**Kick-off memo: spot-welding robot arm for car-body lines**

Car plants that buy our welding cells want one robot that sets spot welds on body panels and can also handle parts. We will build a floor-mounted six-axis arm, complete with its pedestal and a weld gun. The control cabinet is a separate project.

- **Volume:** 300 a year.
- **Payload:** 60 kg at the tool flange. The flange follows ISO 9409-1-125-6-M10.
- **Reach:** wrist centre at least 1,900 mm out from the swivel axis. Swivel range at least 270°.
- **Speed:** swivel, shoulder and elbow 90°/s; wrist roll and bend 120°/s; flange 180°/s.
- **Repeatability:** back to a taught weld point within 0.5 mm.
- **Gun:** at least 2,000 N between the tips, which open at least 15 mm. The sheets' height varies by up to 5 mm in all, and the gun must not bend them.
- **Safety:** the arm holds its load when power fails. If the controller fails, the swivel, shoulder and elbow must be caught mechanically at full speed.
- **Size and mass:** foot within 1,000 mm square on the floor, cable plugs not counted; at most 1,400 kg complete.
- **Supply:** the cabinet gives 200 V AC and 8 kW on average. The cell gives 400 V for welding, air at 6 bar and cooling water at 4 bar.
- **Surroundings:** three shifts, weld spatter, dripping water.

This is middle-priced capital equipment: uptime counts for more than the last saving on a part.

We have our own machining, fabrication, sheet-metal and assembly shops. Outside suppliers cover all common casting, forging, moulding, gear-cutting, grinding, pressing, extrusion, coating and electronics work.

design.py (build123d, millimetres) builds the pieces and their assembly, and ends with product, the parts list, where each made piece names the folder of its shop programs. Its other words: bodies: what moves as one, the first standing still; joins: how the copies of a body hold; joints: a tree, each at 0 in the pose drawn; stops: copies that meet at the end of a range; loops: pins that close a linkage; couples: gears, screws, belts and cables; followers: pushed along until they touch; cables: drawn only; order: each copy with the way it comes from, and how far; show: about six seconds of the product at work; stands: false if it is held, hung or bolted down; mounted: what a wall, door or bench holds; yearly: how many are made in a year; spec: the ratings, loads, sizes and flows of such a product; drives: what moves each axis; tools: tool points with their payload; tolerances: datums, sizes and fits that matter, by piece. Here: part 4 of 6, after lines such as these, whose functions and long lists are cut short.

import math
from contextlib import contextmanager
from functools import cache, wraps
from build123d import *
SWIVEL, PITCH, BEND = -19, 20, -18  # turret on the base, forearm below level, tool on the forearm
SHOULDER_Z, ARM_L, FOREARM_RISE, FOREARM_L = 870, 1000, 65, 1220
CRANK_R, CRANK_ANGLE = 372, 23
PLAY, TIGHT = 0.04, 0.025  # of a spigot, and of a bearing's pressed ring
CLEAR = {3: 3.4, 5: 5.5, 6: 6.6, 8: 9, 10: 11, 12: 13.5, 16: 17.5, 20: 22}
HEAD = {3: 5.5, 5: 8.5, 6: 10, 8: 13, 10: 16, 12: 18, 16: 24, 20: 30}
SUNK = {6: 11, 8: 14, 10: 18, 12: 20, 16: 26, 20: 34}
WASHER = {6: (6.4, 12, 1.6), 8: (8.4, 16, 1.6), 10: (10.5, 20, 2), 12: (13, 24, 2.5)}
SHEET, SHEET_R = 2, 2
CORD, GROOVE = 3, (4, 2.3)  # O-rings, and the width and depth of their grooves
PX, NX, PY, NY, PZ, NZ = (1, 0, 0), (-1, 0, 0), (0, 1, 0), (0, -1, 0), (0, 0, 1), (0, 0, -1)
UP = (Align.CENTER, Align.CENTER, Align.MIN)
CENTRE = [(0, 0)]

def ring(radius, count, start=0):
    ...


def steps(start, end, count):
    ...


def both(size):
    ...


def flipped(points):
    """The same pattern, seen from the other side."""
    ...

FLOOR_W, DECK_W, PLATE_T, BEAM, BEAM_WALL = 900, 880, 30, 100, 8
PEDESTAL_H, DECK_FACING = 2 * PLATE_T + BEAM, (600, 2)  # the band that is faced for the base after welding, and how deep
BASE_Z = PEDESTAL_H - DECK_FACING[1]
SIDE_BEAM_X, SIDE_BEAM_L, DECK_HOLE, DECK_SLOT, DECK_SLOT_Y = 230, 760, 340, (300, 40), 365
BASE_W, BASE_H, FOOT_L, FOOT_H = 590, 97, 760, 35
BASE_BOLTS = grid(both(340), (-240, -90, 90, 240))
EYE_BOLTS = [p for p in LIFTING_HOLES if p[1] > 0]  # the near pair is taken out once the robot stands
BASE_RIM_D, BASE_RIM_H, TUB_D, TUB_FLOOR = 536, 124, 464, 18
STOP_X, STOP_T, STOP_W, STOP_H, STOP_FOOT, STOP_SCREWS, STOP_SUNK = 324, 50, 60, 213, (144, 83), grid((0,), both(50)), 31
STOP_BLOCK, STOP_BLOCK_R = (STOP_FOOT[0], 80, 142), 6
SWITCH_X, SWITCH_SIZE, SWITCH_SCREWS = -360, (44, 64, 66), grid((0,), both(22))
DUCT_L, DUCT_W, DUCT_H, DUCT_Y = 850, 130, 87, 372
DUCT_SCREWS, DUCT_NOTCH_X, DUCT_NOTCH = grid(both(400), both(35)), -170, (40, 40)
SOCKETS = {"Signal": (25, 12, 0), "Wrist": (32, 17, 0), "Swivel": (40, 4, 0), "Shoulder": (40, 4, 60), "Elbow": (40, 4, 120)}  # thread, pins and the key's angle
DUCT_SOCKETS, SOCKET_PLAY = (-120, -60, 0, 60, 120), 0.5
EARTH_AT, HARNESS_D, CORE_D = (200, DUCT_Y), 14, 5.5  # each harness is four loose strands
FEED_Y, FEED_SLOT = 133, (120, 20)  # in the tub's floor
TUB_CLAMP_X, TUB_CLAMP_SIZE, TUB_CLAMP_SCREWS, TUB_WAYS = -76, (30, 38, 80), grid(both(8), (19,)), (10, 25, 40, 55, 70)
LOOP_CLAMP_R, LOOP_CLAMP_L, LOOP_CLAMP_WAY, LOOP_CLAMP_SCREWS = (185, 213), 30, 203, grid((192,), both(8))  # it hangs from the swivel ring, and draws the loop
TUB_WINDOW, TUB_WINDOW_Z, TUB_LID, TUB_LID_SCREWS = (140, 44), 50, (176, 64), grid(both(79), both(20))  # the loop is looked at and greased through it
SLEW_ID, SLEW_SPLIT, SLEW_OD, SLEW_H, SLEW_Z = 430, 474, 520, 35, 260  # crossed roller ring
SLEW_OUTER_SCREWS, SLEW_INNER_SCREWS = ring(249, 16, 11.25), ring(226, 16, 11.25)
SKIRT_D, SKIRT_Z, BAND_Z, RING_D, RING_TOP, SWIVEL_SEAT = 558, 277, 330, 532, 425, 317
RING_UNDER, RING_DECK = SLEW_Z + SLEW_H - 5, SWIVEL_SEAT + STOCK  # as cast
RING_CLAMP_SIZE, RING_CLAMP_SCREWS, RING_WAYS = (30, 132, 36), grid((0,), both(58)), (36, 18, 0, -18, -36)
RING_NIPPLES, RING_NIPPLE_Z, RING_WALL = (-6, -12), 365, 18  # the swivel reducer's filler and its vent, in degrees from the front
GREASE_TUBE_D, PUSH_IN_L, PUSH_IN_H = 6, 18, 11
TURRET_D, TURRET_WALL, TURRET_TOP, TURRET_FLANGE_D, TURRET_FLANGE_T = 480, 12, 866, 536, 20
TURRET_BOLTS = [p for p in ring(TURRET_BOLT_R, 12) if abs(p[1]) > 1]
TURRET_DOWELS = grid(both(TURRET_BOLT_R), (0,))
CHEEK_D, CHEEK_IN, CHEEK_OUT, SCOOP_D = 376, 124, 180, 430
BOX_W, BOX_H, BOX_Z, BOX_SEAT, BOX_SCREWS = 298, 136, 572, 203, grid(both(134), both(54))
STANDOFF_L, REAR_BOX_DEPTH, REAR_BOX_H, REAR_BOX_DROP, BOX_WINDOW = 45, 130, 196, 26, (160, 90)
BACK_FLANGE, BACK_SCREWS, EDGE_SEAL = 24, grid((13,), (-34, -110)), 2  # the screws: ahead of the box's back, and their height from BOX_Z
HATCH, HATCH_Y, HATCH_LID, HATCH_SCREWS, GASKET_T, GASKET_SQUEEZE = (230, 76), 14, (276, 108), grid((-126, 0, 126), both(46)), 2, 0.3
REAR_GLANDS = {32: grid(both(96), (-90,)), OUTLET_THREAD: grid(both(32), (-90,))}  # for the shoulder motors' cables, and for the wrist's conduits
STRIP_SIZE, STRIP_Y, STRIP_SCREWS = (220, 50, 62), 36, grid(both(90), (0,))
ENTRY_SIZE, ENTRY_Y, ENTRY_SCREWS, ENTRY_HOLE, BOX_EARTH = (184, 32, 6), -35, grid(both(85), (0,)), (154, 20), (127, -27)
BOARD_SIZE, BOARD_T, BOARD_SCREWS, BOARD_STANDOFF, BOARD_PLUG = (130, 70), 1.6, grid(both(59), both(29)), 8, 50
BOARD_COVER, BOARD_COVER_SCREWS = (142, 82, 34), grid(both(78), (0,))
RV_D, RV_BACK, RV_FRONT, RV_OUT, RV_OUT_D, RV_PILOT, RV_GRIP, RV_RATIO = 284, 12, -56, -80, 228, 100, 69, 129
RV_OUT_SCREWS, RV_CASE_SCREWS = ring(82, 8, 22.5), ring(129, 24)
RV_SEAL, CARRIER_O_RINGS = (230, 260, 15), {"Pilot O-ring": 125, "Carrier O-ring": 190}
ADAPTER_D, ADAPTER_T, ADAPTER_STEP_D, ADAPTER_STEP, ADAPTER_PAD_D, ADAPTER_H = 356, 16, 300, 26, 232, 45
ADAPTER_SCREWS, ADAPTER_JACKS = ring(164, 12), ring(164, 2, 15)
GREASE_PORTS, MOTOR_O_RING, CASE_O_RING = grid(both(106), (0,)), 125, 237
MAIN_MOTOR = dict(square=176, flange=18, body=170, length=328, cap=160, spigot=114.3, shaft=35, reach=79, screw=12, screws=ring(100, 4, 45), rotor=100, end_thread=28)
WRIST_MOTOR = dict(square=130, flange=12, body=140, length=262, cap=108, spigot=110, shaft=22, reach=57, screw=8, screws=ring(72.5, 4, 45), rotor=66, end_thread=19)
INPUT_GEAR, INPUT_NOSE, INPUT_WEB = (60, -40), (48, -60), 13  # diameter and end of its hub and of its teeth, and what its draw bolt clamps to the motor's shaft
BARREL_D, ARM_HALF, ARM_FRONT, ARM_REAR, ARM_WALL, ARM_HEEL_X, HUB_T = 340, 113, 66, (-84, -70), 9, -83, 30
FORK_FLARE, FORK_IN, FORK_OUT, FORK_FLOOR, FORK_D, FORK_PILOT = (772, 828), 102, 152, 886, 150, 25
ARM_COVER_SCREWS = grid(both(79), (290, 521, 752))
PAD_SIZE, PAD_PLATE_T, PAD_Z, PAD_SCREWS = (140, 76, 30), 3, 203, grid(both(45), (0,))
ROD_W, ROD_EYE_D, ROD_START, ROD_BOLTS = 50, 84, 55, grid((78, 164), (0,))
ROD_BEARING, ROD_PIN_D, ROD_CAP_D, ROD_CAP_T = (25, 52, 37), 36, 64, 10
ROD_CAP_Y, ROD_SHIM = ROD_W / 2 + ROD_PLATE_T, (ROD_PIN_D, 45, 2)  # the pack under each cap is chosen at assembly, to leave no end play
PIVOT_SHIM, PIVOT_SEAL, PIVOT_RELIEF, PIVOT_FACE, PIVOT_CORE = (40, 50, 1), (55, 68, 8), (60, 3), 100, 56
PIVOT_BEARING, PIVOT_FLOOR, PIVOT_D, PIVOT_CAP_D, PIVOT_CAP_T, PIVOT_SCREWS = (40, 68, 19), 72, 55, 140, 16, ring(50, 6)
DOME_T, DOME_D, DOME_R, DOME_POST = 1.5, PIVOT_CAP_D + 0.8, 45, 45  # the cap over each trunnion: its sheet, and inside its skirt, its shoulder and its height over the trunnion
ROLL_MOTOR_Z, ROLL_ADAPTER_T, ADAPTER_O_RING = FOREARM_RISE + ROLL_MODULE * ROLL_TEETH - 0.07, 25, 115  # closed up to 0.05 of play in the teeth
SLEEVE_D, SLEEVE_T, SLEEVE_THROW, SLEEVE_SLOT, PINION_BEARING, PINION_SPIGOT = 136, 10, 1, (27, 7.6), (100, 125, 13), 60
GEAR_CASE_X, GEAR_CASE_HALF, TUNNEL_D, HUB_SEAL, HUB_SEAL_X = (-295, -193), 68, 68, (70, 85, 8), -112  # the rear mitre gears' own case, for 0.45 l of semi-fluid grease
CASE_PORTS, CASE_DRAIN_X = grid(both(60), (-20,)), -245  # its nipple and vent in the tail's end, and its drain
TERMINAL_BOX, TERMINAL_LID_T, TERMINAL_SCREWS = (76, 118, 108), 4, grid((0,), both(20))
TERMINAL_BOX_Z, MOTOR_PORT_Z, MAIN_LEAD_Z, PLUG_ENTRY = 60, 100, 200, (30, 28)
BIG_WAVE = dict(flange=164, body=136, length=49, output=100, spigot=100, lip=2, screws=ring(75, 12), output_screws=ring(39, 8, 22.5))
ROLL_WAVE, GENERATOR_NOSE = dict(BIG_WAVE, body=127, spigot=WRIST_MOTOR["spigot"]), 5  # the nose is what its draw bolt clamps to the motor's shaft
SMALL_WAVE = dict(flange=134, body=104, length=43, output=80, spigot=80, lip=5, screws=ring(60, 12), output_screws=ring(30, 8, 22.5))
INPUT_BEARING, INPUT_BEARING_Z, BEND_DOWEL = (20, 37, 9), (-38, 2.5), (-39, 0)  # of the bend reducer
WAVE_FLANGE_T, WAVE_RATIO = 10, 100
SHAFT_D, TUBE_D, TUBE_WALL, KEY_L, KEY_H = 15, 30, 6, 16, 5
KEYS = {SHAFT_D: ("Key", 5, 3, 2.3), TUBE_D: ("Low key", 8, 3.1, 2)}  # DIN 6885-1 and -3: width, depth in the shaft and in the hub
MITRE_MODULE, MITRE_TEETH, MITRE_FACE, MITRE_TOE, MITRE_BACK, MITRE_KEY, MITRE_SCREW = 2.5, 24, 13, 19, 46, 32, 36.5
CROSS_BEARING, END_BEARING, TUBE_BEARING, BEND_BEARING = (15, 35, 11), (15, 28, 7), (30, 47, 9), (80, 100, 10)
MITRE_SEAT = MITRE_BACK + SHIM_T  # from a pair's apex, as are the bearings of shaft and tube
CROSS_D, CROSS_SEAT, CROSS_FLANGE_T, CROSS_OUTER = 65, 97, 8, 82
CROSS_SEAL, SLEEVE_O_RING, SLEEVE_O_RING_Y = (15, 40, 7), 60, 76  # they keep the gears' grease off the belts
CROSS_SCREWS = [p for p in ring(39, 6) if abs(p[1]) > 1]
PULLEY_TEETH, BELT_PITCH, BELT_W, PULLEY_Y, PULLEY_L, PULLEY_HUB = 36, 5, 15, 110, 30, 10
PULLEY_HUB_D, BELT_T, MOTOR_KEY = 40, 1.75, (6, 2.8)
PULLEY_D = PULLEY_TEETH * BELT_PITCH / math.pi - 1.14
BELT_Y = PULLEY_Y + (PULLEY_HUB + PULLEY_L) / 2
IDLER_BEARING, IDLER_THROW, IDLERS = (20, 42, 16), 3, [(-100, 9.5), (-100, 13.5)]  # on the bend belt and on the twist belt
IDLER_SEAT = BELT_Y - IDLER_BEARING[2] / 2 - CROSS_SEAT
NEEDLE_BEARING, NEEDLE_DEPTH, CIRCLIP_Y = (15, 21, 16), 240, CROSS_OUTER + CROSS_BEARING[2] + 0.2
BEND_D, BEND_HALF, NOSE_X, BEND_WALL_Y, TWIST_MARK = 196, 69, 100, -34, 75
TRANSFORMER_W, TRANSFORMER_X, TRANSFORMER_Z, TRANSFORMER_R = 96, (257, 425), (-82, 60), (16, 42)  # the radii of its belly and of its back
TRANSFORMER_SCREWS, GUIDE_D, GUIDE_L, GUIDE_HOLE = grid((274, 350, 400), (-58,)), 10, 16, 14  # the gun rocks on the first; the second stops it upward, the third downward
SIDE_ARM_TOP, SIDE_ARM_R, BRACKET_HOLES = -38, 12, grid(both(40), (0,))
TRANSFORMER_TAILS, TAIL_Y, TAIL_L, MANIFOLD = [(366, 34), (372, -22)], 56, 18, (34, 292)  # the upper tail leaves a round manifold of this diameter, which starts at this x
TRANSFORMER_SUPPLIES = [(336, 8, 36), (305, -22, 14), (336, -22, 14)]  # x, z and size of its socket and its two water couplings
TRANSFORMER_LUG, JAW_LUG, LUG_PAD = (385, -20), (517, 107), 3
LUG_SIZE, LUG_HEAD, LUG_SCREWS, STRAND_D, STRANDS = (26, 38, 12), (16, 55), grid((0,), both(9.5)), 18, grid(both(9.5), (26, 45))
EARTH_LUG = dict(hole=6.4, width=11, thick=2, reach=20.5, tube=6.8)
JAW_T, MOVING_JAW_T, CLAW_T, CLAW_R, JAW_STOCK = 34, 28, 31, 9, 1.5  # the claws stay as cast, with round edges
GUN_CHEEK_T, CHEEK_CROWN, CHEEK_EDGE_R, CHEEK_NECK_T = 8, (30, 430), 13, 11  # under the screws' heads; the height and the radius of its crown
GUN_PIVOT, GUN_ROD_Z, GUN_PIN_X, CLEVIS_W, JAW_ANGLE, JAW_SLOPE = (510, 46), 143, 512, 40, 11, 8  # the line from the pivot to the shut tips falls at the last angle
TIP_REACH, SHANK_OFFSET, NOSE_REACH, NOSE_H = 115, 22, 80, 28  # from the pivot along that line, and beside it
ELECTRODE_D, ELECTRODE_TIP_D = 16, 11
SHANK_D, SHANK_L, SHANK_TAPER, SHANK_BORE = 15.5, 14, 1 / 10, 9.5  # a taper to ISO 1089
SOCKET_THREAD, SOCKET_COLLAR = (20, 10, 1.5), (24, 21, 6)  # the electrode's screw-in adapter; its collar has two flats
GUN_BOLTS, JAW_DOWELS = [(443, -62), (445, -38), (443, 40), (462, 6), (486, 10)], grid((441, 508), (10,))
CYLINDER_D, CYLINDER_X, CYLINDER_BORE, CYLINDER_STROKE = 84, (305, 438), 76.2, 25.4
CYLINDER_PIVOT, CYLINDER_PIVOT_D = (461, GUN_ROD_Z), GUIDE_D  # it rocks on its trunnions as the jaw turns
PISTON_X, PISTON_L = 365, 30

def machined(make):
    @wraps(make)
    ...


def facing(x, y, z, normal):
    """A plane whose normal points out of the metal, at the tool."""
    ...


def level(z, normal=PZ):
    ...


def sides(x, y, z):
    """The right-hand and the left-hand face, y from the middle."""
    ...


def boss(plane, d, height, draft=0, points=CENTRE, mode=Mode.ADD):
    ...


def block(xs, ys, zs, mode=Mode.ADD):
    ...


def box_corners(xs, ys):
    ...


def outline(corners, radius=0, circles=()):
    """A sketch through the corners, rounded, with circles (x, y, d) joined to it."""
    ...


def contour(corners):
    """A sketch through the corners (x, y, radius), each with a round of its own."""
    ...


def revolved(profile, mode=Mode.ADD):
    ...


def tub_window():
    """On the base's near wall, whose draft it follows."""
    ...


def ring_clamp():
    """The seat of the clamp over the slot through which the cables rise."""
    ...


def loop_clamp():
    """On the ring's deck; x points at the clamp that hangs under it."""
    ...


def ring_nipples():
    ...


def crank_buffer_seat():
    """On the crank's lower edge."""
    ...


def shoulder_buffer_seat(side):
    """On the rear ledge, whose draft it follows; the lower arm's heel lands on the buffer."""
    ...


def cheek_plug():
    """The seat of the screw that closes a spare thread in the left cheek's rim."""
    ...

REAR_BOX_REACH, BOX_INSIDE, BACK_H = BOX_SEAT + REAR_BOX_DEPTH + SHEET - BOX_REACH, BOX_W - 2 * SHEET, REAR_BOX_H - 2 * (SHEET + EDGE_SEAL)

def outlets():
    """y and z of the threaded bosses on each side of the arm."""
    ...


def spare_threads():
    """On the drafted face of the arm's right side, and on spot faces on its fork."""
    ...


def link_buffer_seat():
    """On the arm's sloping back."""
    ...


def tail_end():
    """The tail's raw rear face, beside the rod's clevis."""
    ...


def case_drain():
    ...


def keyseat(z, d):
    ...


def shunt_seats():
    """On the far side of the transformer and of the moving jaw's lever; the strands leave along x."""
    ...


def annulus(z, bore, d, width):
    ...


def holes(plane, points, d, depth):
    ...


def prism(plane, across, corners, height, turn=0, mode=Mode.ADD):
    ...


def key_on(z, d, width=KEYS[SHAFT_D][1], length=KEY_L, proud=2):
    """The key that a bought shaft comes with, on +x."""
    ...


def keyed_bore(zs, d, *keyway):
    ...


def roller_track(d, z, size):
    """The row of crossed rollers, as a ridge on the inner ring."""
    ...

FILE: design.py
# ---- Servo motors; z runs back from the flange's face, and the leads leave on +y
def servo_stator(m):
    length, waist = m["length"], math.hypot(*m["screws"][0]) - HEAD[m["screw"]] / 2 - 1.5
    with BuildPart() as stator:
        prism(level(m["flange"]), m["body"], 4, 0.68 * length - m["flange"], 45)
        prism(level(0), min(2 * waist, m["body"] + 10), 4, length, mode=Mode.INTERSECT)
        extrude(outline(box_corners(both(m["square"] / 2), both(m["square"] / 2)), 10), amount=m["flange"])
        boss(level(0, NZ), m["spigot"], 5)
        holes(level(m["flange"]), m["screws"], CLEAR[m["screw"]], m["flange"])
        boss(level(-5), m["shaft"] + 5.1, length, mode=Mode.SUBTRACT)
        boss(level(28), m["rotor"] + 1.5, 0.48 * length - 27, mode=Mode.SUBTRACT)
        boss(level(0.54 * length), m["rotor"] + 14, length, mode=Mode.SUBTRACT)
    return stator.part


@cache
def make_main_stator():
    m = MAIN_MOTOR
    with BuildPart() as stator:
        add(servo_stator(m))
        block(both(30), (m["body"] / 2 - 2, m["body"] / 2 + 24), (MAIN_LEAD_Z - 22, MAIN_LEAD_Z + 22))
        holes(facing(0, m["body"] / 2 + 24, MAIN_LEAD_Z, PY), CENTRE, 20, 22)
        holes(facing(0, m["body"] / 2 + 12, MAIN_LEAD_Z - 22, NZ), CENTRE, 19, 22)
    return stator.part


@cache
def make_wrist_stator():
    top = WRIST_MOTOR["body"] / 2
    with BuildPart() as stator:
        add(servo_stator(WRIST_MOTOR))
        holes(facing(0, top, TERMINAL_BOX_Z, PY), TERMINAL_SCREWS, 5, 12)
        holes(facing(0, top, MOTOR_PORT_Z, PY), CENTRE, 20, 10)
    return stator.part


def servo_rotor(m, key):
    shaft, core, length = m["shaft"] / 2, m["rotor"] / 2, m["length"]
    with BuildPart() as rotor:
        revolved([(0, -m["reach"]), (shaft - 0.5, -m["reach"]), (shaft, 0.5 - m["reach"]), (shaft, -5), (shaft + 2.5, -5), (shaft + 2.5, 28.5), (core, 28.5), (core, 0.48 * length),
                  (shaft + 2.5, 0.48 * length), (shaft + 2.5, 0.67 * length), (5, 0.67 * length), (5, 0.82 * length), (0, 0.82 * length)])
        key_on(15 - m["reach"] + key[1] / 4, m["shaft"], *key)
        holes(level(-m["reach"], NZ), CENTRE, m["screw"], m["end_thread"])  # DIN 332 D
    return rotor.part


@cache
def make_main_rotor():
    return servo_rotor(MAIN_MOTOR, (10, 32, 3))


@cache
def make_wrist_rotor():
    return servo_rotor(WRIST_MOTOR, (MOTOR_KEY[0], KEY_L, 2.5))


def servo_brake(m):
    with BuildPart() as brake:
        annulus(0.54 * m["length"], m["shaft"] + 6, m["rotor"] + 14, 0.12 * m["length"])
    return brake.part


def servo_encoder(m):
    """The end cap, with the encoder in it."""
    start, length = 0.68 * m["length"], m["length"]
    with BuildPart() as cap:
        prism(level(start), m["cap"], 8, length - start, 22.5)
        chamfer(cap.edges().group_by(Axis.Z)[-1], 10)
        boss(level(start), m["cap"] - 22, length - start - 12, mode=Mode.SUBTRACT)
        boss(level(0.76 * length), 70, 0.23 * length)
        boss(level(start), 10.2, 0.15 * length, mode=Mode.SUBTRACT)
    return cap.part


@cache
def make_main_brake():
    return servo_brake(MAIN_MOTOR)


@cache
def make_wrist_brake():
    return servo_brake(WRIST_MOTOR)


@cache
def make_main_encoder():
    return servo_encoder(MAIN_MOTOR)


@cache
def make_wrist_encoder():
    return servo_encoder(WRIST_MOTOR)


# ---- Cycloidal reducers
@cache
def make_cycloid_case(main_bearing):
    bore = RV_OUT_D + 6.2
    with BuildPart() as case:
        revolved([(RV_D / 2, RV_BACK), (RV_D / 2, RV_FRONT), (bore / 2, RV_FRONT), *roller_track(bore, RV_FRONT + 22, 5)[:3 * main_bearing], (bore / 2, RV_BACK)])
        chamfer(case.edges().filter_by(GeomType.CIRCLE).group_by(SortBy.RADIUS)[-1], 1)
        holes(level(RV_BACK), RV_CASE_SCREWS, 10, 25)
        holes(level(RV_FRONT, NZ), CENTRE, RV_SEAL[1], RV_SEAL[2])
    return case.part


@cache
def make_cycloid_carrier(main_bearing):
    """With its crankshafts and lobed discs, a ground land for the seal, and a groove inside and outside its screws."""
    d, back, pilot, land = RV_OUT_D + 6, RV_OUT + RV_GRIP, (RV_PILOT - PLAY) / 2, RV_FRONT + RV_SEAL[2] + 0.5
    grooves = [((bore + CORD + side * GROOVE[0]) / 2, RV_OUT + z) for bore in CARRIER_O_RINGS.values() for side in (-1, 1) for z in (0, GROOVE[1])[::-side]]
    with BuildPart() as carrier:
        revolved([(0, RV_OUT - 6), (pilot, RV_OUT - 6), (pilot, RV_OUT), *grooves, (RV_OUT_D / 2, RV_OUT), (RV_OUT_D / 2, RV_FRONT - 4), (RV_SEAL[0] / 2, RV_FRONT - 1), (RV_SEAL[0] / 2, land), (d / 2, land),
                  *roller_track(d, RV_FRONT + 22, 5)[:3 * main_bearing], (d / 2, back), (0, back)])
        for gear_d, end in (INPUT_GEAR, INPUT_NOSE):
            holes(level(back), CENTRE, gear_d + 2, back - end + 3)
        holes(level(back), RV_OUT_SCREWS, CLEAR[16], RV_GRIP)
    return carrier.part


@cache
def make_cycloid_input():
    """A draw bolt holds it against the end of the motor's shaft."""
    tip, nose = ADAPTER_H - MAIN_MOTOR["reach"], level(INPUT_NOSE[1], NZ)
    with BuildPart() as gear:
        for d, end in (INPUT_GEAR, INPUT_NOSE):
            boss(level(end), d, 8 - end)
        keyed_bore((tip, 8), MAIN_MOTOR["shaft"], 10, 3.3)
        holes(nose, CENTRE, CLEAR[12], tip - INPUT_NOSE[1])
        holes(nose, CENTRE, SUNK[12], tip - INPUT_WEB - INPUT_NOSE[1])
    return gear.part


# ---- Strain wave units; z points at the input, from the flange's front
def wave_case(w):
    front, back, bore = 5 - w["length"], WAVE_FLANGE_T + w["lip"], w["output"] + 0.2
    with BuildPart() as case:
        revolved([(15.1, back), (w["spigot"] / 2, back), (w["spigot"] / 2, WAVE_FLANGE_T), (w["flange"] / 2, WAVE_FLANGE_T), (w["flange"] / 2, 0), (w["body"] / 2, 0), (w["body"] / 2, front + 1),
                  (w["body"] / 2 - 1, front), (bore / 2, front), *roller_track(bore, front + 8, 5), (bore / 2, 7), (15.1, 7)])
        holes(level(WAVE_FLANGE_T), w["screws"], CLEAR[6], WAVE_FLANGE_T)
    return case.part


def wave_output(w):
    """The output flange with its flexspline cup."""
    face, d = -w["length"], w["output"]
    with BuildPart() as cup:
        revolved([(0, face), (d / 2, face), *roller_track(d, face + 13, 5), (d / 2, 6), (d / 2 - 1.5, 6), (d / 2 - 1.5, face + 20), (0, face + 20)])
        holes(level(face, NZ), w["output_screws"], 8, 17)
    return cup.part


def wave_generator(w):
    boss(level(-8), w["output"] - 3.2, 14.8)
    boss(level(-8), 30, WAVE_FLANGE_T + w["lip"] + 8)


@cache
def make_roll_wave_case():
    """It is open toward the motor, with which the generator goes in."""
    with BuildPart() as case:
        add(wave_case(ROLL_WAVE))
        boss(level(0), ROLL_WAVE["output"] + 0.2, WAVE_FLANGE_T + ROLL_WAVE["lip"], mode=Mode.SUBTRACT)
    return case.part


@cache
def make_bend_wave_case():
    seat, (_, d, width) = INPUT_BEARING_Z[1], INPUT_BEARING
    with BuildPart() as case:
        add(wave_case(BIG_WAVE))
        annulus(seat, d, d + 10, width)
    return case.part


@cache
def make_small_wave_case():
    with BuildPart() as case:
        add(wave_case(SMALL_WAVE))
        annulus(WAVE_FLANGE_T + SMALL_WAVE["lip"], 20.2, 50, NOSE_X - SMALL_WAVE["lip"] - MITRE_SEAT - 1)
    return case.part


@cache
def make_roll_wave_output():
    with BuildPart() as cup:
        add(wave_output(ROLL_WAVE))
        holes(level(-ROLL_WAVE["length"], NZ), CENTRE, PINION_SPIGOT, 4.5)
        holes(level(20 - ROLL_WAVE["length"]), CENTRE, 20, 8)  # for the draw bolt's head
    return cup.part


@cache
def make_bend_wave_output():
    seat, (_, d, width) = INPUT_BEARING_Z[0], INPUT_BEARING
    with BuildPart() as cup:
        add(wave_output(BIG_WAVE))
        holes(level(seat + width), CENTRE, d, width)
        holes(level(seat), CENTRE, d - 5, 1)
        holes(level(-BIG_WAVE["length"], NZ), [BEND_DOWEL], 8.1, 11)
    return cup.part


@cache
def make_small_wave_output():
    return wave_output(SMALL_WAVE)


@cache
def make_roll_generator():
    """A draw bolt holds it against the end of the motor's shaft, whose bearings take its thrust."""
    tip = WAVE_FLANGE_T + ROLL_ADAPTER_T - WRIST_MOTOR["reach"]
    with BuildPart() as cam:
        wave_generator(ROLL_WAVE)
        boss(level(tip - GENERATOR_NOSE), 30, 24)
        keyed_bore((tip, 20), WRIST_MOTOR["shaft"], *MOTOR_KEY)
        holes(level(tip), CENTRE, CLEAR[8], GENERATOR_NOSE)
    return cam.part


@cache
def make_bend_generator():
    """On a shaft that has a bearing in the output and one in the case, and so carries the belt's pull."""
    start, (front, back), (bore, _, width) = PULLEY_Y - CROSS_SEAT, INPUT_BEARING_Z, INPUT_BEARING
    with BuildPart() as cam:
        boss(level(-8), BIG_WAVE["output"] - 3.2, back + 7.5)
        boss(level(front + width), bore + 4, back - front - width)
        boss(level(front), bore, start - front)
        boss(level(start), SHAFT_D, PULLEY_L)
        key_on(start + PULLEY_L / 2, SHAFT_D)
    return cam.part


@machined
def make_twist_generator():
    apex = NOSE_X + WAVE_FLANGE_T
    with BuildPart() as cam:
        wave_generator(SMALL_WAVE)
        boss(level(0), 20, apex - MITRE_SEAT)
        boss(level(0), SHAFT_D, apex - MITRE_TOE)
        keyseat(apex - MITRE_KEY, SHAFT_D)
    return cam.part


# ---- Mitre gears, pulleys and belts
@cache
def make_mitre_gear(bore):
    """The pitch cone's apex is the origin; a tooth and the keyway lie on +x, the set screw on +y."""
    pitch = MITRE_MODULE * MITRE_TEETH / 2
    cone, slant = pitch * math.sqrt(2), math.sqrt(0.5)
    toe, base = 1 - MITRE_FACE / cone, cone * math.cos(math.radians(20))
    involute = lambda r: math.tan(math.acos(min(base / r, 1))) - math.acos(min(base / r, 1))
    half = lambda r: (math.pi * MITRE_MODULE / 2 + 0.25) / (2 * cone) - involute(cone) + involute(r)
    flank = [(r * math.sin(half(r)), r * math.cos(half(r)) - cone) for r in (cone + MITRE_MODULE * k for k in (-1.25, -0.6, 0, 0.6, 1.2))]
    heel = [Vector(pitch + h * slant, side * w, pitch - h * slant) for side in (1, -1) for w, h in flank[::side]]
    gap = Solid.make_loft([Wire.make_polygon([p * k for p in heel]) for k in (toe - 0.1, 1.1)], ruled=True)
    tip, root = ((pitch + h * slant, pitch - h * slant) for h in (MITRE_MODULE, -1.7 * MITRE_MODULE))
    with BuildPart() as gear:
        revolved([(0, root[1] * toe), (root[0] * toe, root[1] * toe), (tip[0] * toe, tip[1] * toe), tip, root, (22.5, root[1]), (22.5, MITRE_BACK - 3), (bore / 2 + 3, MITRE_BACK - 3), (bore / 2 + 3, MITRE_BACK), (0, MITRE_BACK)])
        with PolarLocations(0, MITRE_TEETH, 180 / MITRE_TEETH):
            add(gap, mode=Mode.SUBTRACT)
        keyed_bore((0, MITRE_BACK), bore)
        boss(facing(0, 0, MITRE_SCREW, PY), 5, 30, mode=Mode.SUBTRACT)
    return gear.part


@cache
def make_pulley(bore, *keyway):
    """A groove and the keyway lie on +x, the set screw on +y."""
    with BuildPart() as pulley:
        boss(level(PULLEY_HUB + 1.5), PULLEY_D, PULLEY_L - PULLEY_HUB - 3)
        holes(level(PULLEY_L), ring(PULLEY_D / 2 - 0.55, PULLEY_TEETH), 3.2, PULLEY_L)
        boss(level(0), PULLEY_HUB_D, PULLEY_HUB)
        for z in (PULLEY_HUB, PULLEY_L - 1.5):
            boss(level(z), PULLEY_D + 7, 1.5)
        keyed_bore((0, PULLEY_L), bore, *keyway)
        boss(facing(0, 0, PULLEY_HUB / 2, PY), 5, 30, mode=Mode.SUBTRACT)
    return pulley.part


def belt_line(span, idler, out):
    """Round the origin and a second pulley on -x, this far outside their rims; an idler presses in the run on +y."""
    r, back, rear = PULLEY_D / 2 + out, IDLER_BEARING[1] / 2 + BELT_T - out, Vector(-span, 0)
    leaves = meets = Vector(0, 1)
    with BuildLine(mode=Mode.PRIVATE) as line:
        if idler:
            idler = Vector(idler)
            leaves, meets = (to.normalized().rotate(Axis.Z, turn * math.degrees(math.acos((r + back) / to.length))) for to, turn in ((idler, -1), (idler - rear, 1)))
        Line((-span, -r), (0, -r))
        ThreePointArc((0, -r), (r, 0), leaves * r)
        if idler:
            Line(leaves * r, idler - leaves * back)
            ThreePointArc(idler - leaves * back, idler - (0, back), idler - meets * back)
        Line(idler - meets * back if idler else leaves * r, rear + meets * r)
        ThreePointArc(rear + meets * r, (-span - r, 0), (-span, -r))
    return line.wire()


@cache
def make_belt(span, idler=None):
    pitch_line = belt_line(span, idler, 0.57)
    count = round(pitch_line.length / BELT_PITCH)
    teeth = [pitch_line @ (k / count) + (pitch_line % (k / count)).rotate(Axis.Z, 90) * 1.12 for k in range(count)]
    with BuildPart() as belt:
        with BuildSketch():
            add(Face(belt_line(span, idler, BELT_T), [belt_line(span, idler, 0)]))
            with Locations(*teeth):
                Circle(1.5)
        extrude(amount=BELT_W / 2, both=True)
    return belt.part


# ---- The gun's units, from the wrist centre
def shunt_pad():
    return Plane(level(0, NY).location * shunt_seats()[0].location)


def potted(xs, grown, bottom, edge):
    """A length of the transformer's round-backed section, with round ends."""
    half, top, (belly, back) = TRANSFORMER_W / 2 + grown, TRANSFORMER_Z[1] + grown, TRANSFORMER_R
    with BuildPart() as body:
        extrude(Plane.YZ.offset(xs[0]) * contour([(-half, bottom, belly), (half, bottom, belly), (half, top, back + grown), (-half, top, back + grown)]), amount=xs[1] - xs[0])
        fillet([edge for face in body.faces().filter_by(Axis.X) for edge in face.edges()], edge)
    return body.part


def barrel(plane, d, length, edge):
    with BuildPart() as body:
        boss(plane, d, length)
        fillet(body.edges().filter_by(GeomType.CIRCLE), edge)
    return body.part


@cache
def make_transformer():
    upper, lower = TRANSFORMER_TAILS
    with BuildPart() as unit:
        add(potted(TRANSFORMER_X, 0, TRANSFORMER_Z[0], 10))
        for x in (294, 328):  # bands round the core
            add(potted((x, x + 26), 4, SIDE_ARM_TOP + 4, 4))
        add(barrel(facing(381, 0, TRANSFORMER_Z[1] - 7, PX), 46, TRANSFORMER_X[1] - 382, 10))  # over the secondary's bend
        add(barrel(facing(MANIFOLD[1], -TAIL_Y + 3, upper[1], PX), MANIFOLD[0], upper[0] - MANIFOLD[1], 10))
        for zs in ((-76, -27), (28, 56)):  # the two lugs of the cheeks' pole
            extrude(Plane.XZ * outline(box_corners((TRANSFORMER_X[1] - 14, 456), zs), 10), amount=JAW_T / 2, both=True)
        holes(facing(0, -JAW_T / 2, 0, NY), GUN_BOLTS[:3], CLEAR[8], JAW_T)
        add(barrel(facing(lower[0], 8 - TRANSFORMER_W / 2, lower[1], NY), 14, TAIL_Y + 16 - TRANSFORMER_W / 2, 3))
        for x, z in TRANSFORMER_TAILS:  # cooling water, out to the jaws and back
            boss(facing(x - 2, -TAIL_Y, z, PX), 7, TAIL_L + 2)
        for x, z, d in TRANSFORMER_SUPPLIES:
            boss(facing(x, TRANSFORMER_W / 2 - 5, z, PY), d, 30)
            holes(facing(x, TRANSFORMER_W / 2 + 25, z, PY), CENTRE, 0.7 * d, 18)
        with Locations(shunt_pad()), Locations((LUG_HEAD[0] / 2, 0)):
            Box(LUG_SIZE[0] + LUG_HEAD[0], LUG_SIZE[1], 2 * LUG_PAD, align=(Align.CENTER, Align.CENTER, Align.MAX))
        holes(shunt_pad(), LUG_SCREWS, 10, 18)
        holes(facing(0, -TRANSFORMER_W / 2, 0, NY), TRANSFORMER_SCREWS, 8, 18)
        holes(facing(0, TRANSFORMER_W / 2, 0, PY), [(x, -z) for x, z in TRANSFORMER_SCREWS], 8, 18)
    return unit.part


def opening_port():
    """A push-in branch of the passage from the valve to the cylinder's rod end."""
    return facing(331, 0, GUN_ROD_Z - CYLINDER_D / 2 - 3, NZ)


@cache
def make_gun_cylinder():
    (rear, front), axis = CYLINDER_X, facing(0, 0, GUN_ROD_Z, PX)
    with BuildPart() as body:
        boss(axis.offset(rear), CYLINDER_D, front - rear)
        for x in (rear, front - 22):
            prism(axis.offset(x), CYLINDER_D + 2, 8, 22, 22.5)
        boss(axis.offset(rear - 14), 50, 14)  # the valve, and its air inlet
        boss(axis.offset(rear - 38), 16, 24)
        boss(axis.offset(rear - 38), 10, 18, mode=Mode.SUBTRACT)
        boss(facing(rear + 70, -CYLINDER_D / 2 + 3, GUN_ROD_Z, NY), 22, 12)
        boss(opening_port().offset(-6), 11, 6)
        holes(opening_port(), CENTRE, GREASE_TUBE_D, 10)
        extrude(Plane.XZ * contour([(front, 106, 0), (482, 106, 8), (482, 171, 18), (front, 171, 0)]), amount=JAW_T / 2 - 1.3, both=True)
        for middle in sides(CYLINDER_PIVOT[0], 0, GUN_ROD_Z):
            boss(middle, CYLINDER_PIVOT_D - PLAY, JAW_T / 2 + CHEEK_NECK_T)
        boss(axis.offset(PISTON_X), CYLINDER_BORE, PISTON_L + CYLINDER_STROKE, mode=Mode.SUBTRACT)
        boss(axis.offset(PISTON_X), 20.1, 150, mode=Mode.SUBTRACT)
    return body.part


@cache
def make_gun_piston():
    """With its rod and an insulating clevis."""
    axis = facing(0, 0, GUN_ROD_Z, PX)
    with BuildPart() as rod:
        block((GUN_PIN_X - 27, GUN_PIN_X + 12), both(CLEVIS_W / 2), (GUN_ROD_Z - 12, GUN_ROD_Z + 12))
        block((GUN_PIN_X - 21, GUN_PIN_X + 12), both(MOVING_JAW_T / 2 + 0.5), (GUN_ROD_Z - 12, GUN_ROD_Z + 12), Mode.SUBTRACT)
        holes(facing(GUN_PIN_X, -CLEVIS_W / 2, GUN_ROD_Z, NY), CENTRE, 10, CLEVIS_W)
        boss(axis.offset(PISTON_X), CYLINDER_BORE - 0.1, PISTON_L)
        boss(axis.offset(PISTON_X), 20, GUN_PIN_X - 26 - PISTON_X)
    return rod.part


@cache
def make_cap_adapter():
    """It takes the wear of changing electrodes; its taper runs right through."""
    (d, length, _), (collar, across, high) = SOCKET_THREAD, SOCKET_COLLAR
    with BuildPart() as adapter:
        boss(level(0), collar, high, 25)
        block(both(collar), both(across / 2), (0, high), Mode.INTERSECT)
        boss(level(0, NZ), d, length)
        with Locations(level(-length)):
            Cone((SHANK_D - SHANK_TAPER * (length + high)) / 2, SHANK_D / 2, length + high, align=UP, mode=Mode.SUBTRACT)
    return adapter.part


@cache
def make_electrode():
    """z runs out from the mouth of its adapter; it bends through a right angle toward +x, and thins to its tip."""
    straight = TIP_REACH - SHANK_OFFSET - NOSE_REACH - SOCKET_COLLAR[2]
    shank = [(SHANK_D / 2 + 0.01 + SHANK_TAPER * z / 2, z) for z in (-SHANK_L, (ELECTRODE_D - SHANK_D - 0.02) / SHANK_TAPER)]
    bend = [Pos(SHANK_OFFSET, 0, straight) * Rot(0, 90 * share, 0) * Pos(-SHANK_OFFSET, 0, 0) * Circle((ELECTRODE_D + (ELECTRODE_TIP_D - ELECTRODE_D) * share) / 2) for share in steps(0, 1, 6)]
    with BuildPart() as tip:
        loft(bend)
        fillet(tip.faces().sort_by(Axis.X)[-1].edges(), 2.5)
        revolved([(0, -SHANK_L), *shank, (ELECTRODE_D / 2, straight), (0, straight)])
        holes(level(straight + 3), CENTRE, SHANK_BORE, straight + 3 + SHANK_L)
    return tip.part


# ======== Where each copy sits, which body carries it, and the order in which it goes in
def on(frame, plane):
    return frame * plane.location


def up(z):
    return Pos(0, 0, z)


GROUND, FLIP, HALF_TURN = Location(), Rot(180, 0, 0), Rot(0, 0, 180)
DECK, BASE, TURRET = up(PEDESTAL_H), up(BASE_Z), Rot(0, 0, SWIVEL)
ARM = TURRET * up(SHOULDER_Z)
CRANK = ARM * Rot(0, CRANK_ANGLE, 0)
ROD = on(Pos((CRANK * Pos(-CRANK_R, 0, 0)).position) * TURRET, Plane((0, 0, 0), x_dir=PZ, z_dir=NY))
ELBOW = ARM * up(ARM_L) * Rot(0, PITCH, 0)
FOREARM = ELBOW * up(FOREARM_RISE)
WRIST = FOREARM * Pos(FOREARM_L, 0, 0)
HAND = WRIST * Rot(0, BEND, 0)
ROLL_AXIS, TOOL_AXIS, GUN_PLANE = on(FOREARM, level(0, PX)), on(HAND, level(0, PX)), on(HAND, level(0, NY))
SHUNT_SEATS = {body: on(GUN_PLANE, seat) for body, seat in zip(("gun body", "moving jaw"), shunt_seats())}
PLACES, BODIES, JOINS, JOINTS, COUPLES, _steps = {}, {"base": []}, [], [], [], [[]]


def point(frame, *at):
    return [round(v, 3) for v in (frame * Pos(*(at or (0, 0, 0)))).position]


def way(frame, *toward):
    return [round(v, 6) for v in (frame * Pos(*(toward or PZ))).position - frame.position]


def copy(piece, body, place):
    PLACES.setdefault(piece, []).append(place)
    BODIES.setdefault(body, []).append(name := f"{piece}-{len(PLACES[piece])}")
    return name


def fit(copies, toward, travel, **more):
    _steps[-1].append({"put": copies, "from": toward, "travel": travel, **more} if _steps[-1] else {"put": copies})
    return copies


def put(piece, body, place, travel, toward=None):
    """One copy, which comes in along its own z unless another way is given."""
    return fit([copy(piece, body, place)], toward or way(place), travel)[0]


def put_all(piece, body, frame, points, travel):
    return fit([copy(piece, body, frame * Pos(x, y, 0)) for x, y in points], way(frame), travel)


def screws(body, seat, points, size, length, travel=0):
    return put_all(f"Screw M{size}x{length}", body, seat, points, travel or length + 2)


def washed(body, seat, points, size, length):
    """Screws on plain washers."""
    put_all(f"Washer M{size}", body, seat, points, 5)
    screws(body, seat * up(WASHER[size][2]), points, size, length)


def screws_from_the_sides(body, seat, points, size, length, across):
    """Under an overhang: each half is brought in along the seat's x (across 0) or y (1), and then driven."""
    for side in (1, -1):
        half = [copy(f"Screw M{size}x{length}", body, seat * Pos(*spot)) for spot in points if side * spot[across] > 0]
        out = side * Vector((PX, PY)[across])
        _steps[-1].append({"put": half, "path": [way(seat, 0, 0, length + 2), way(seat, *(60 * out)), way(seat, *(200 * (out + PZ)))]})


@contextmanager
def aside(name, toward=None, travel=0, path=None):
    _steps.append([])
    yield
    steps = _steps.pop()
    _steps[-1] += [{"group": name, "steps": steps}, {"put": ["@" + name], **({"path": path} if path else {"from": toward, "travel": travel})}]


def join(how, first, *others):
    JOINS.extend([first, other, how] for other in others)


def hinge(name, carrier, body, place, **more):
    JOINTS.append({"name": name, "type": "hinge", "on": carrier, "moves": body, "at": point(place), "axis": way(place), **more})


def spindle(body, carrier, place):
    hinge(body, carrier, body, place)


def couple(follows, drive, between, **more):
    COUPLES.append({"follows": follows, "drive": drive, "between": between, **more})


def bearing(name, place, housing, shaft, toward, travel):
    """Both rings; housing and shaft are their bodies."""
    return fit([copy(f"{name} outer ring", housing, place), copy(f"{name} inner ring", shaft, place)], toward, travel)


def motor(size, carrier, rotor, place, travel):
    copies = [copy(f"{size} motor {part}", rotor if part == "rotor" else carrier, place) for part in ("stator", "rotor", "brake", "encoder")]
    spindle(rotor, carrier, place)
    return fit(copies, way(place), travel)


def geared_motor(size, carrier, rotor, place, gear, gear_place, web, length, travel):
    """A reducer's input member is drawn on to its motor's shaft at the bench, and goes in with the motor."""
    m = MAIN_MOTOR if size == "Main" else WRIST_MOTOR
    with aside(f"{rotor} and its motor", way(place), travel):
        motor(size, carrier, rotor, place, 0)
        member = put(gear, rotor, gear_place, 50, way(place, *NZ))
        screws(rotor, place * up(-m["reach"] - web) * FLIP, CENTRE, m["screw"], length, length + 15)
    return member


def key_seat(place, d, z):
    return on(place, Plane((d / 2 - KEYS[d][2], 0, z), x_dir=PZ, z_dir=PX))


def keyed(piece, body, place, d, key_z, screw_z, toward, travel, key, reach):
    """A gear or pulley on its key, held along the shaft by a set screw."""
    if key:
        put(KEYS[d][0], body, key_seat(place, d, key_z), 4)
    wheel = put(piece, body, place, travel, toward)
    put("Set screw", body, on(place, facing(0, d / 2 + 8, screw_z, PY)), reach)
    return wheel


def shim(body, apex, d, toward, travel):
    put(f"Shim {d}", body, apex * up(MITRE_BACK), travel, way(apex, *toward))


def mitre(body, apex, d=SHAFT_D, toward=NZ, travel=30, key=True):
    return keyed(f"Mitre gear {d}", body, apex, d, MITRE_KEY, MITRE_SCREW, way(apex, *toward), travel, key, 16 if d == SHAFT_D else 90)


def clip(piece, holder, body, z, toward, travel):
    """A spring ring on the roll axis."""
    join("snap", holder, put(piece, body, ROLL_AXIS * up(z), travel, toward))


def pulley(body, place, key=True, d=SHAFT_D):
    return keyed(f"Pulley {d}", body, place, d, PULLEY_L / 2, PULLEY_HUB / 2, way(place), 35, key, 16)


def belt(piece, body, place):
    name = copy(piece, body, place * up(BELT_Y))
    _steps[-1].append({"put": [name], "in_place": "threaded"})  # an endless belt, laid over its pulleys while slack
    return name

def idler(side, spot, wheel, shaft, band):
    """A roller on an eccentric post, which is turned into the belt's back before its screw is tightened."""
    seat, body = side * Pos(*spot, CROSS_SEAT), f"{shaft} idler"
    with aside(body, way(side), 50):
        post = put("Idler post", "forearm", seat, 0)
        outer, inner = bearing("Idler bearing", seat * up(IDLER_SEAT), body, "forearm", way(side), 20)
    screws("forearm", seat * up(IDLER_SEAT + IDLER_BEARING[2] - 7), [(IDLER_THROW, 0)], 6, 45)
    join("press", post, inner)
    spindle(body, "forearm", seat * up(IDLER_SEAT))
    couple(body, shaft, [outer, wheel], belt=band, crossed=True)


def main_drive(axis, reducer, seat, output, case_body, output_body, leads, length):
    """Reducer, adapter and motor of one large axis; seat and output are the frames of the case and the carrier."""
    rotor = f"{axis} rotor"
    with aside(f"{axis} reducer", way(seat), 130):
        case, carrier = fit([copy(f"{reducer} case", case_body, seat), copy(f"{reducer} carrier", output_body, output)], PZ, 0)
        join("press", case, put("Reducer seal", case_body, seat * up(RV_FRONT), 50, way(seat, *NZ)))
        for piece in CARRIER_O_RINGS:
            put(piece, output_body, output * up(RV_OUT + GROOVE[1] / 2), 12, way(seat, *NZ))
    screws(output_body, output * up(RV_OUT + RV_GRIP), RV_OUT_SCREWS, 16, length)
    put("Case O-ring", case_body, seat * up(RV_BACK + GROOVE[1] / 2), 5)
    put("Motor adapter", case_body, seat, 20)
    screws(case_body, seat * up(ADAPTER_STEP), RV_CASE_SCREWS, 10, 35)
    screws(case_body, seat * up(ADAPTER_T), ADAPTER_SCREWS, 12, 35)
    ports = [seat * Pos(x, y, ADAPTER_H) for x, y in GREASE_PORTS[::-1]]
    if axis == "swivel":  # its ports are piped out to the ring's wall
        outlets, ports = ports, [on(TURRET, wall) for wall in ring_nipples()]
        for outlet, port, turn in zip(outlets, ports, (0, -90)):
            put("Grease elbow", case_body, outlet * Rot(0, 0, turn), 8)
            put("Grease fitting", case_body, port * up(-RING_WALL) * FLIP, 8)
    put("Grease nipple", case_body, ports[0], 8)
    screws(case_body, ports[1], CENTRE, 6, 8)  # taken out to vent while greasing
    put("Motor O-ring", case_body, seat * up(ADAPTER_H - GROOVE[1] / 2), 5)
    gear = geared_motor("Main", case_body, rotor, seat * leads * up(ADAPTER_H), f"{reducer} input", seat * leads, INPUT_WEB, 35, 110)
    screws(case_body, seat * up(ADAPTER_H + MAIN_MOTOR["flange"]), MAIN_MOTOR["screws"], 12, 35)
    couple(rotor, axis, [gear, carrier], ratio=RV_RATIO * (1 if axis == "shoulder" else -1), unit=True)


def cross_drive(holder, carrier, body, apex, length):
    """A cartridge that turns a drive through a right angle: mitre gear inside, pulley outside."""
    with aside(body, way(apex), 100):
        shaft = put("Cross shaft", body, apex, 0)
        lower = bearing("Bearing 6202", apex * up(MITRE_SEAT), carrier, body, way(apex, *NZ), 45)
        upper = bearing("Bearing 6202", apex * up(CROSS_OUTER), carrier, body, way(apex), 60)
        sleeve = put(holder, carrier, apex, 130, way(apex, *NZ))
        join("snap", sleeve, put("Circlip", carrier, apex * up(CIRCLIP_Y), 50))
        top = CROSS_SEAT + (CROSS_FLANGE_T if holder == "Cross sleeve" else WAVE_FLANGE_T)
        join("press", sleeve, put("Cross seal", carrier, apex * up(top) * FLIP, 45, way(apex)))
        if holder == "Cross sleeve":
            _steps[-1].append({"put": [copy("Sleeve O-ring", carrier, apex * up(SLEEVE_O_RING_Y))], "in_place": "opened"})
        else:  # it also carries the bend axis' second bearing, whose outer ring floats
            put("Bend seal", carrier, apex * up(BEND_HALF), 60, way(apex, *NZ))
            join("press", sleeve, bearing("Bend bearing", apex * up(BEND_HALF - BEND_BEARING[2]), "bend housing", carrier, way(apex, *NZ), 55)[1])
        shim(body, apex, SHAFT_D, NZ, 30)
        gear, wheel = mitre(body, apex), pulley(body, apex * up(PULLEY_Y))
    screws(carrier, apex * up(top), CROSS_SCREWS if holder == "Cross sleeve" else BIG_WAVE["screws"], 6, length)
    join("press", shaft, lower[1], upper[1])
    spindle(body, carrier, apex)
    return gear, wheel


def earth_stud(body, stud):
    """Through a sheet, on a spot left bare; the wire leaves along x."""
    screws(body, stud * up(-SHEET) * FLIP, CENTRE, 6, 16)
    put("Earth terminal", body, stud, 16)
    put("Washer M6", body, stud * up(EARTH_LUG["thick"]), 16)
    put("Nut M6", body, stud * up(EARTH_LUG["thick"] + WASHER[6][2]), 16)


def build_pedestal():
    floor = put("Floor plate", "base", GROUND, 0)
    beams = [put("Front beam", "base", Pos(0, (BEAM - DECK_W) / 2, PEDESTAL_H / 2), 20)]
    beams += [put("Side beam", "base", Pos(x, BEAM + (SIDE_BEAM_L - DECK_W) / 2, PEDESTAL_H / 2) * Rot(0, 0, 90), 110) for x in both(SIDE_BEAM_X)]
    join("weld", floor, *beams)
    join("weld", put("Deck plate", "base", up(PLATE_T + BEAM), 20), *beams)
    put("Base", "base", BASE, 20)
    screws("base", BASE * up(FOOT_H), BASE_BOLTS, 20, 60)
    put_all("Eye bolt", "base", BASE * up(BASE_H - 2), EYE_BOLTS, 30)
    liner = BASE * up(TUB_FLOOR + SHEET)
    put("Tub liner", "base", liner * up(-SHEET), 115)
    put("Tub clamp", "base", liner * Pos(TUB_CLAMP_X, FEED_Y, 0), 10)
    screws("base", liner * Pos(TUB_CLAMP_X, FEED_Y, TUB_CLAMP_SIZE[2]), TUB_CLAMP_SCREWS, 6, 90)
    put("Earth terminal", "base", DECK * Pos(*EARTH_AT) * HALF_TURN, 10)
    washed("base", DECK * up(EARTH_LUG["thick"]), [EARTH_AT], 6, 16)
    duct = Pos(0, DUCT_Y, PEDESTAL_H + DUCT_H) * FLIP
    put_all(f"Standoff {DUCT_H - SHEET}", "base", DECK * Pos(0, DUCT_Y, 0), DUCT_SCREWS, 12)
    with aside("duct", PZ, 100):
        put("Connector duct", "base", duct, 0)
        wall = on(duct, facing(0, -DUCT_W / 2, DUCT_H / 2, NY))
        for x, (use, (d, *_)) in zip(DUCT_SOCKETS, SOCKETS.items()):
            put(f"{use} socket", "base", wall * Pos(x, 0, 0), 20)
            put(f"Lock nut M{d}", "base", wall * Pos(x, 0, -SHEET) * FLIP, 15)
        earth_stud("base", wall * Pos(EARTH_AT[0], 0, -SHEET) * FLIP * HALF_TURN)
    screws("base", duct * FLIP, DUCT_SCREWS, 6, 10)


def build_swivel():
    slew = up(SLEW_Z)
    fit([copy("Slewing bearing outer ring", "base", slew), copy("Slewing bearing inner ring", "turret", TURRET * slew)], PZ, 40)
    screws("base", slew * up(SLEW_H - 13), SLEW_OUTER_SCREWS, 10, 35)
    with aside("swivel ring", PZ, 130):
        join("press", put("Swivel ring", "turret", TURRET, 0), *put_all("Dowel", "turret", TURRET * up(RING_TOP - 13), TURRET_DOWELS, 16))
        put("Loop clamp", "turret", on(TURRET, loop_clamp()) * up(RING_UNDER - RING_DECK), 20, NZ)
        screws("turret", on(TURRET, loop_clamp()) * up(-1), LOOP_CLAMP_SCREWS, 6, 40)
    screws("turret", TURRET * up(SWIVEL_SEAT), SLEW_INNER_SCREWS, 10, 40)
    put("Tub lid", "base", on(BASE, tub_window()), 10)
    screws("base", on(BASE, tub_window()) * up(SHEET), TUB_LID_SCREWS, 6, 10)
    hinge("swivel", "base", "turret", slew, range=[-150 - SWIVEL, 150 - SWIVEL])
    main_drive("swivel", "Swivel reducer", TURRET * up(SWIVEL_SEAT), up(SWIVEL_SEAT), "turret", "base", Rot(0, 0, 90), 90)
    put("Ring clamp", "turret", on(TURRET, ring_clamp()), 10)
    screws("turret", on(TURRET, ring_clamp()) * up(RING_CLAMP_SIZE[2]), RING_CLAMP_SCREWS, 6, 45)
    post = on(BASE, facing(STOP_X, 0, FOOT_H, PX))
    stop = put("Swivel stop", "base", post, 220, PZ)
    screws("base", BASE * Pos(STOP_X, 0, FOOT_H + STOP_FOOT[1] - STOP_SUNK), STOP_SCREWS, 20, 80, STOP_FOOT[1] + 35)
    join("press", stop, put("Stop block", "base", BASE * Pos(STOP_X, 0, FOOT_H + STOP_FOOT[1]) * Rot(0, 0, 90), STOP_BLOCK[2]))
    switch = BASE * Pos(SWITCH_X, 0, FOOT_H)
    put_all(f"Standoff {STANDOFF_L}", "base", switch, SWITCH_SCREWS, 12)
    put("Swivel switch", "base", switch * up(STANDOFF_L), 60)
    screws("base", switch * up(STANDOFF_L + 12), SWITCH_SCREWS, 6, 20, 70)
    put("Turret", "turret", TURRET, 300)
    screws_from_the_sides("turret", TURRET * up(RING_TOP + TURRET_FLANGE_T), TURRET_BOLTS, 12, 40, 1)
    screws("turret", on(TURRET, cheek_plug()), CENTRE, 12, 10)


def build_front_box():
    seat = on(TURRET, facing(BOX_SEAT, 0, BOX_Z, PX))
    face = seat * up(STANDOFF_L + SHEET)
    put_all(f"Standoff {STANDOFF_L}", "turret", seat, BOX_SCREWS, 12)
    with aside("junction box", way(seat), STANDOFF_L + 20):
        box = put("Junction box", "turret", face * FLIP, 0)
        join("press", box, *fit([copy("Clinch standoff", "turret", face * FLIP * Pos(x, y, 0)) for x, y in BOARD_SCREWS + BOARD_COVER_SCREWS], way(face), 12))
        put("Battery board", "turret", face * FLIP * up(BOARD_STANDOFF), 70)
        screws("turret", face * FLIP * up(BOARD_STANDOFF + BOARD_T), BOARD_SCREWS, 3, 6)
        put("Board cover", "turret", face * FLIP * up(SHEET), 70)
        screws("turret", face * FLIP * up(BOARD_STANDOFF + SHEET), BOARD_COVER_SCREWS, 3, 6)
    screws("turret", face, BOX_SCREWS, 6, 10)


def build_rear_box():
    """The back is wired in the open; the hood then slides over it, and the lid gives on to the terminals."""
    seat = on(TURRET, facing(-BOX_SEAT, 0, BOX_Z, NX)) * HALF_TURN
    back, face = seat * up(STANDOFF_L + SHEET), seat * up(REAR_BOX_DEPTH + SHEET)
    walls = [on(back, facing(side * BOX_INSIDE / 2, 0, 0, (side, 0, 0))) for side in (1, -1)]
    side_screws = [[(y, -side * z) for z, y in BACK_SCREWS] for side in (1, -1)]
    put_all(f"Standoff {STANDOFF_L}", "turret", seat, BOX_SCREWS, 12)
    with aside("box back", way(seat), STANDOFF_L):
        sheet = put("Box back", "turret", back * FLIP, 0)
        for wall, points in zip(walls, side_screws):
            join("press", sheet, *put_all("Clinch nut", "turret", wall * up(-SHEET) * FLIP, flipped(points), 5))
        for side in (1, -1):
            edge = back * Pos(0, side * BACK_H / 2 - REAR_BOX_DROP, 0) * FLIP * Rot(0, 0, 90 + 90 * side)
            join("glue", sheet, put("Edge seal", "turret", edge, 10, way(edge, *PY)))
        for piece, y, points, length in (("Terminal strip", STRIP_Y, STRIP_SCREWS, 10), ("Entry plate", ENTRY_Y, ENTRY_SCREWS, 8)):
            put(piece, "turret", back * Pos(0, y, 0), 10)
            screws("turret", back * Pos(0, y, -SHEET) * FLIP, points, 6, length)
        earth_stud("turret", back * Pos(*BOX_EARTH) * Rot(0, 0, 90))
    screws("turret", back, BOX_SCREWS, 6, 10)
    hatch = face * Pos(0, HATCH_Y, 0)
    with aside("hood", way(seat), REAR_BOX_DEPTH + 20):
        hood = put("Cable box", "turret", face * FLIP, 0)
        join("press", hood, *put_all("Clinch nut", "turret", hatch * FLIP * up(SHEET), HATCH_SCREWS, 5))
        for x in (-BOX_W / 2, BOX_INSIDE / 2):
            join("weld", hood, put("Box side", "turret", on(face, Plane((x, 0, 0), x_dir=NZ, z_dir=PX)), 10, way(face, math.copysign(1, x), 0, 0)))
        for piece, (d, points) in zip(("Cable gland", "Conduit gland"), REAR_GLANDS.items()):
            put_all(piece, "turret", face, points, 12)
            put_all(f"Lock nut M{d}", "turret", face * FLIP * up(SHEET), flipped(points), 12)
    for wall, points in zip(walls, side_screws):
        screws("turret", wall * up(SHEET), points, 5, 10)
    put("Box gasket", "turret", hatch * up(-GASKET_SQUEEZE / 2), 10)
    put("Box lid", "turret", hatch * up(GASKET_T - GASKET_SQUEEZE), 10)
    screws("turret", hatch * up(GASKET_T - GASKET_SQUEEZE + SHEET), HATCH_SCREWS, 5, 10)


def build_shoulder():
    near, far = (on(ARM, face) for face in sides(0, CHEEK_OUT, 0))
    crank, shaft_end = on(CRANK, level(0, NY)), on(CRANK, facing(0, -CHEEK_OUT - RV_OUT, 0, PY))
    with aside("lower arm", PZ, 400):
        arm = put("Lower arm", "lower arm", ARM, 0)
        put("Crank", "crank", crank, 320, way(CRANK, *NX))
        put("Arm buffer", "crank", on(crank, crank_buffer_seat()), 12)
        put("Link buffer", "lower arm", on(ARM, link_buffer_seat()), 12)
        with aside("crank shaft", way(near), 130):
            shaft = put("Crank shaft", "crank", shaft_end, 0)
            outer, inner = bearing("Crank bearing", shaft_end, "lower arm", "crank", way(near), 30)
    join("press", shaft, inner)
    join("glue", arm, outer)  # the retaining compound sets after both reducers are screwed tight, and so leaves no thrust on the bearing
    for side in (1, -1):
        put("Arm buffer", "turret", on(TURRET, shoulder_buffer_seat(side)), 12)
    main_drive("shoulder", "Main reducer", far, far, "turret", "lower arm", GROUND, 100)
    main_drive("elbow", "Main reducer", near, on(CRANK, sides(0, CHEEK_OUT, 0)[0]), "turret", "crank", HALF_TURN, 180)
    hinge("shoulder", "turret", "lower arm", far * up(RV_FRONT + 22), range=[-50, 65], after={"elbow": -18})
    hinge("elbow", "turret", "crank", near * up(RV_FRONT + 22) * FLIP, range=[-49, 71], after={"shoulder": 34})  # the controller also keeps it within -83 and 37 of the shoulder
    fit([copy("Screw M6x8", "lower arm", on(ARM, seat)) for seat in spare_threads()], way(near), 16)
    for piece, (y, z) in zip(("Conduit elbow", "Conduit tee", "Outlet plug"), outlets()):
        for face in sides(0, y, z):
            put(piece, "lower arm", on(ARM, face), 12)
    front = on(ARM, facing(ARM_FRONT, 0, 0, PX))
    put("Arm cover", "lower arm", front, 10)
    screws("lower arm", front * up(SHEET), ARM_COVER_SCREWS, 6, 10)
    pad = front * Pos(0, PAD_Z, PAD_PLATE_T)
    with aside("stop pad", way(pad), 10):
        join("glue", put("Pad plate", "lower arm", pad * up(-PAD_PLATE_T), 0), put("Stop pad", "lower arm", pad, 10))
    screws("lower arm", pad, PAD_SCREWS, 8, 16, PAD_SIZE[2] + 18)


def rod_bearing(pin, eye, eye_body, pin_body):
    join("press", eye, bearing("Rod bearing", pin * up(-ROD_BEARING[2] / 2), eye_body, pin_body, way(pin), 50)[0])


def rod_pin(pin, body, cheeks):
    """Shims under the caps locate the trunnions sideways; retaining compound keeps them from creeping in the cheeks."""
    for side, cheek in zip((pin, pin * FLIP), cheeks):
        put("Rod shim", body, side * up(ROD_CAP_Y), 10)
        join("glue", cheek, put("Rod trunnion", body, side, 55))
    top = ROD_CAP_Y + ROD_SHIM[2] + ROD_CAP_T
    screws(body, pin * up(top), CENTRE, 12, 130)
    put("Nut M12", body, pin * FLIP * up(top), 25)


def build_elbow():
    pivots, tail = [on(ARM, face) for face in sides(0, 0, ARM_L)], ROD * Pos(ARM_L, 0, 0)
    with aside("elbow housing", PZ, 250):
        housing = put("Elbow housing", "elbow housing", ELBOW, 0)
        for side in pivots:
            join("press", housing, bearing("Pivot bearing", side * up(PIVOT_FLOOR), "elbow housing", "lower arm", way(side), 30)[0])
            join("press", housing, put("Pivot seal", "elbow housing", side * up(PIVOT_FACE - PIVOT_SEAL[2]), 12))  # its lip faces outward: it keeps dirt out, and lifts to let old grease go
        join("press", housing, put("Hub seal", "elbow housing", on(FOREARM, facing(HUB_SEAL_X, 0, 0, NX)), 230, way(ROLL_AXIS)))
        nipple, vent = (on(ELBOW, tail_end()) * Pos(*spot) for spot in CASE_PORTS)
        put("Grease nipple", "elbow housing", nipple, 8)
        screws("elbow housing", vent, CENTRE, 6, 8)  # taken out to vent while greasing
        put("Grease plug", "elbow housing", on(ELBOW, case_drain()), 10)
    for k, side in enumerate(pivots):
        with aside(f"trunnion {k + 1}", way(side), 85):
            put("Elbow trunnion", "lower arm", side, 0)
            put("Pivot shim", "lower arm", side * up(PIVOT_FLOOR + PIVOT_BEARING[2]), 25, way(side, *NZ))
        head = side * up(FORK_OUT + PIVOT_CAP_T)
        screws("lower arm", head * up(-8), PIVOT_SCREWS, 10, 35)
        put("Nipple extension", "lower arm", head, 8)
        put("Pivot cap", "lower arm", head * up(DOME_POST) * FLIP, DOME_POST + 20, way(side))
        put("Grease nipple", "lower arm", head * up(DOME_POST + DOME_T), 8)
    hinge("elbow pivot", "lower arm", "elbow housing", pivots[1])
    hinge("crank pin", "crank", "push rod", ROD * FLIP)
    return housing, tail


def build_rod(housing, tail):
    rod_bearing(ROD, "Crank-1", "crank", "push rod")
    with aside("push rod", way(ARM, *NX), 130):
        rod = put("Push rod", "push rod", ROD, 0)
        rod_bearing(tail, rod, "push rod", "elbow housing")
        plates = put("Rod plate", "push rod", ROD * up(ROD_W / 2), 10), put("Rod plate", "push rod", ROD * up(-ROD_CAP_Y), 10, way(ROD, *NZ))
        screws("push rod", ROD * up(ROD_CAP_Y), ROD_BOLTS, 16, 110)  # tightened in a jig that sets the eyes to the lower arm's length
        put_all("Nut M16", "push rod", ROD * FLIP * up(ROD_CAP_Y), ROD_BOLTS, 25)
    rod_pin(ROD, "push rod", plates)
    rod_pin(tail, "elbow housing", (housing, housing))
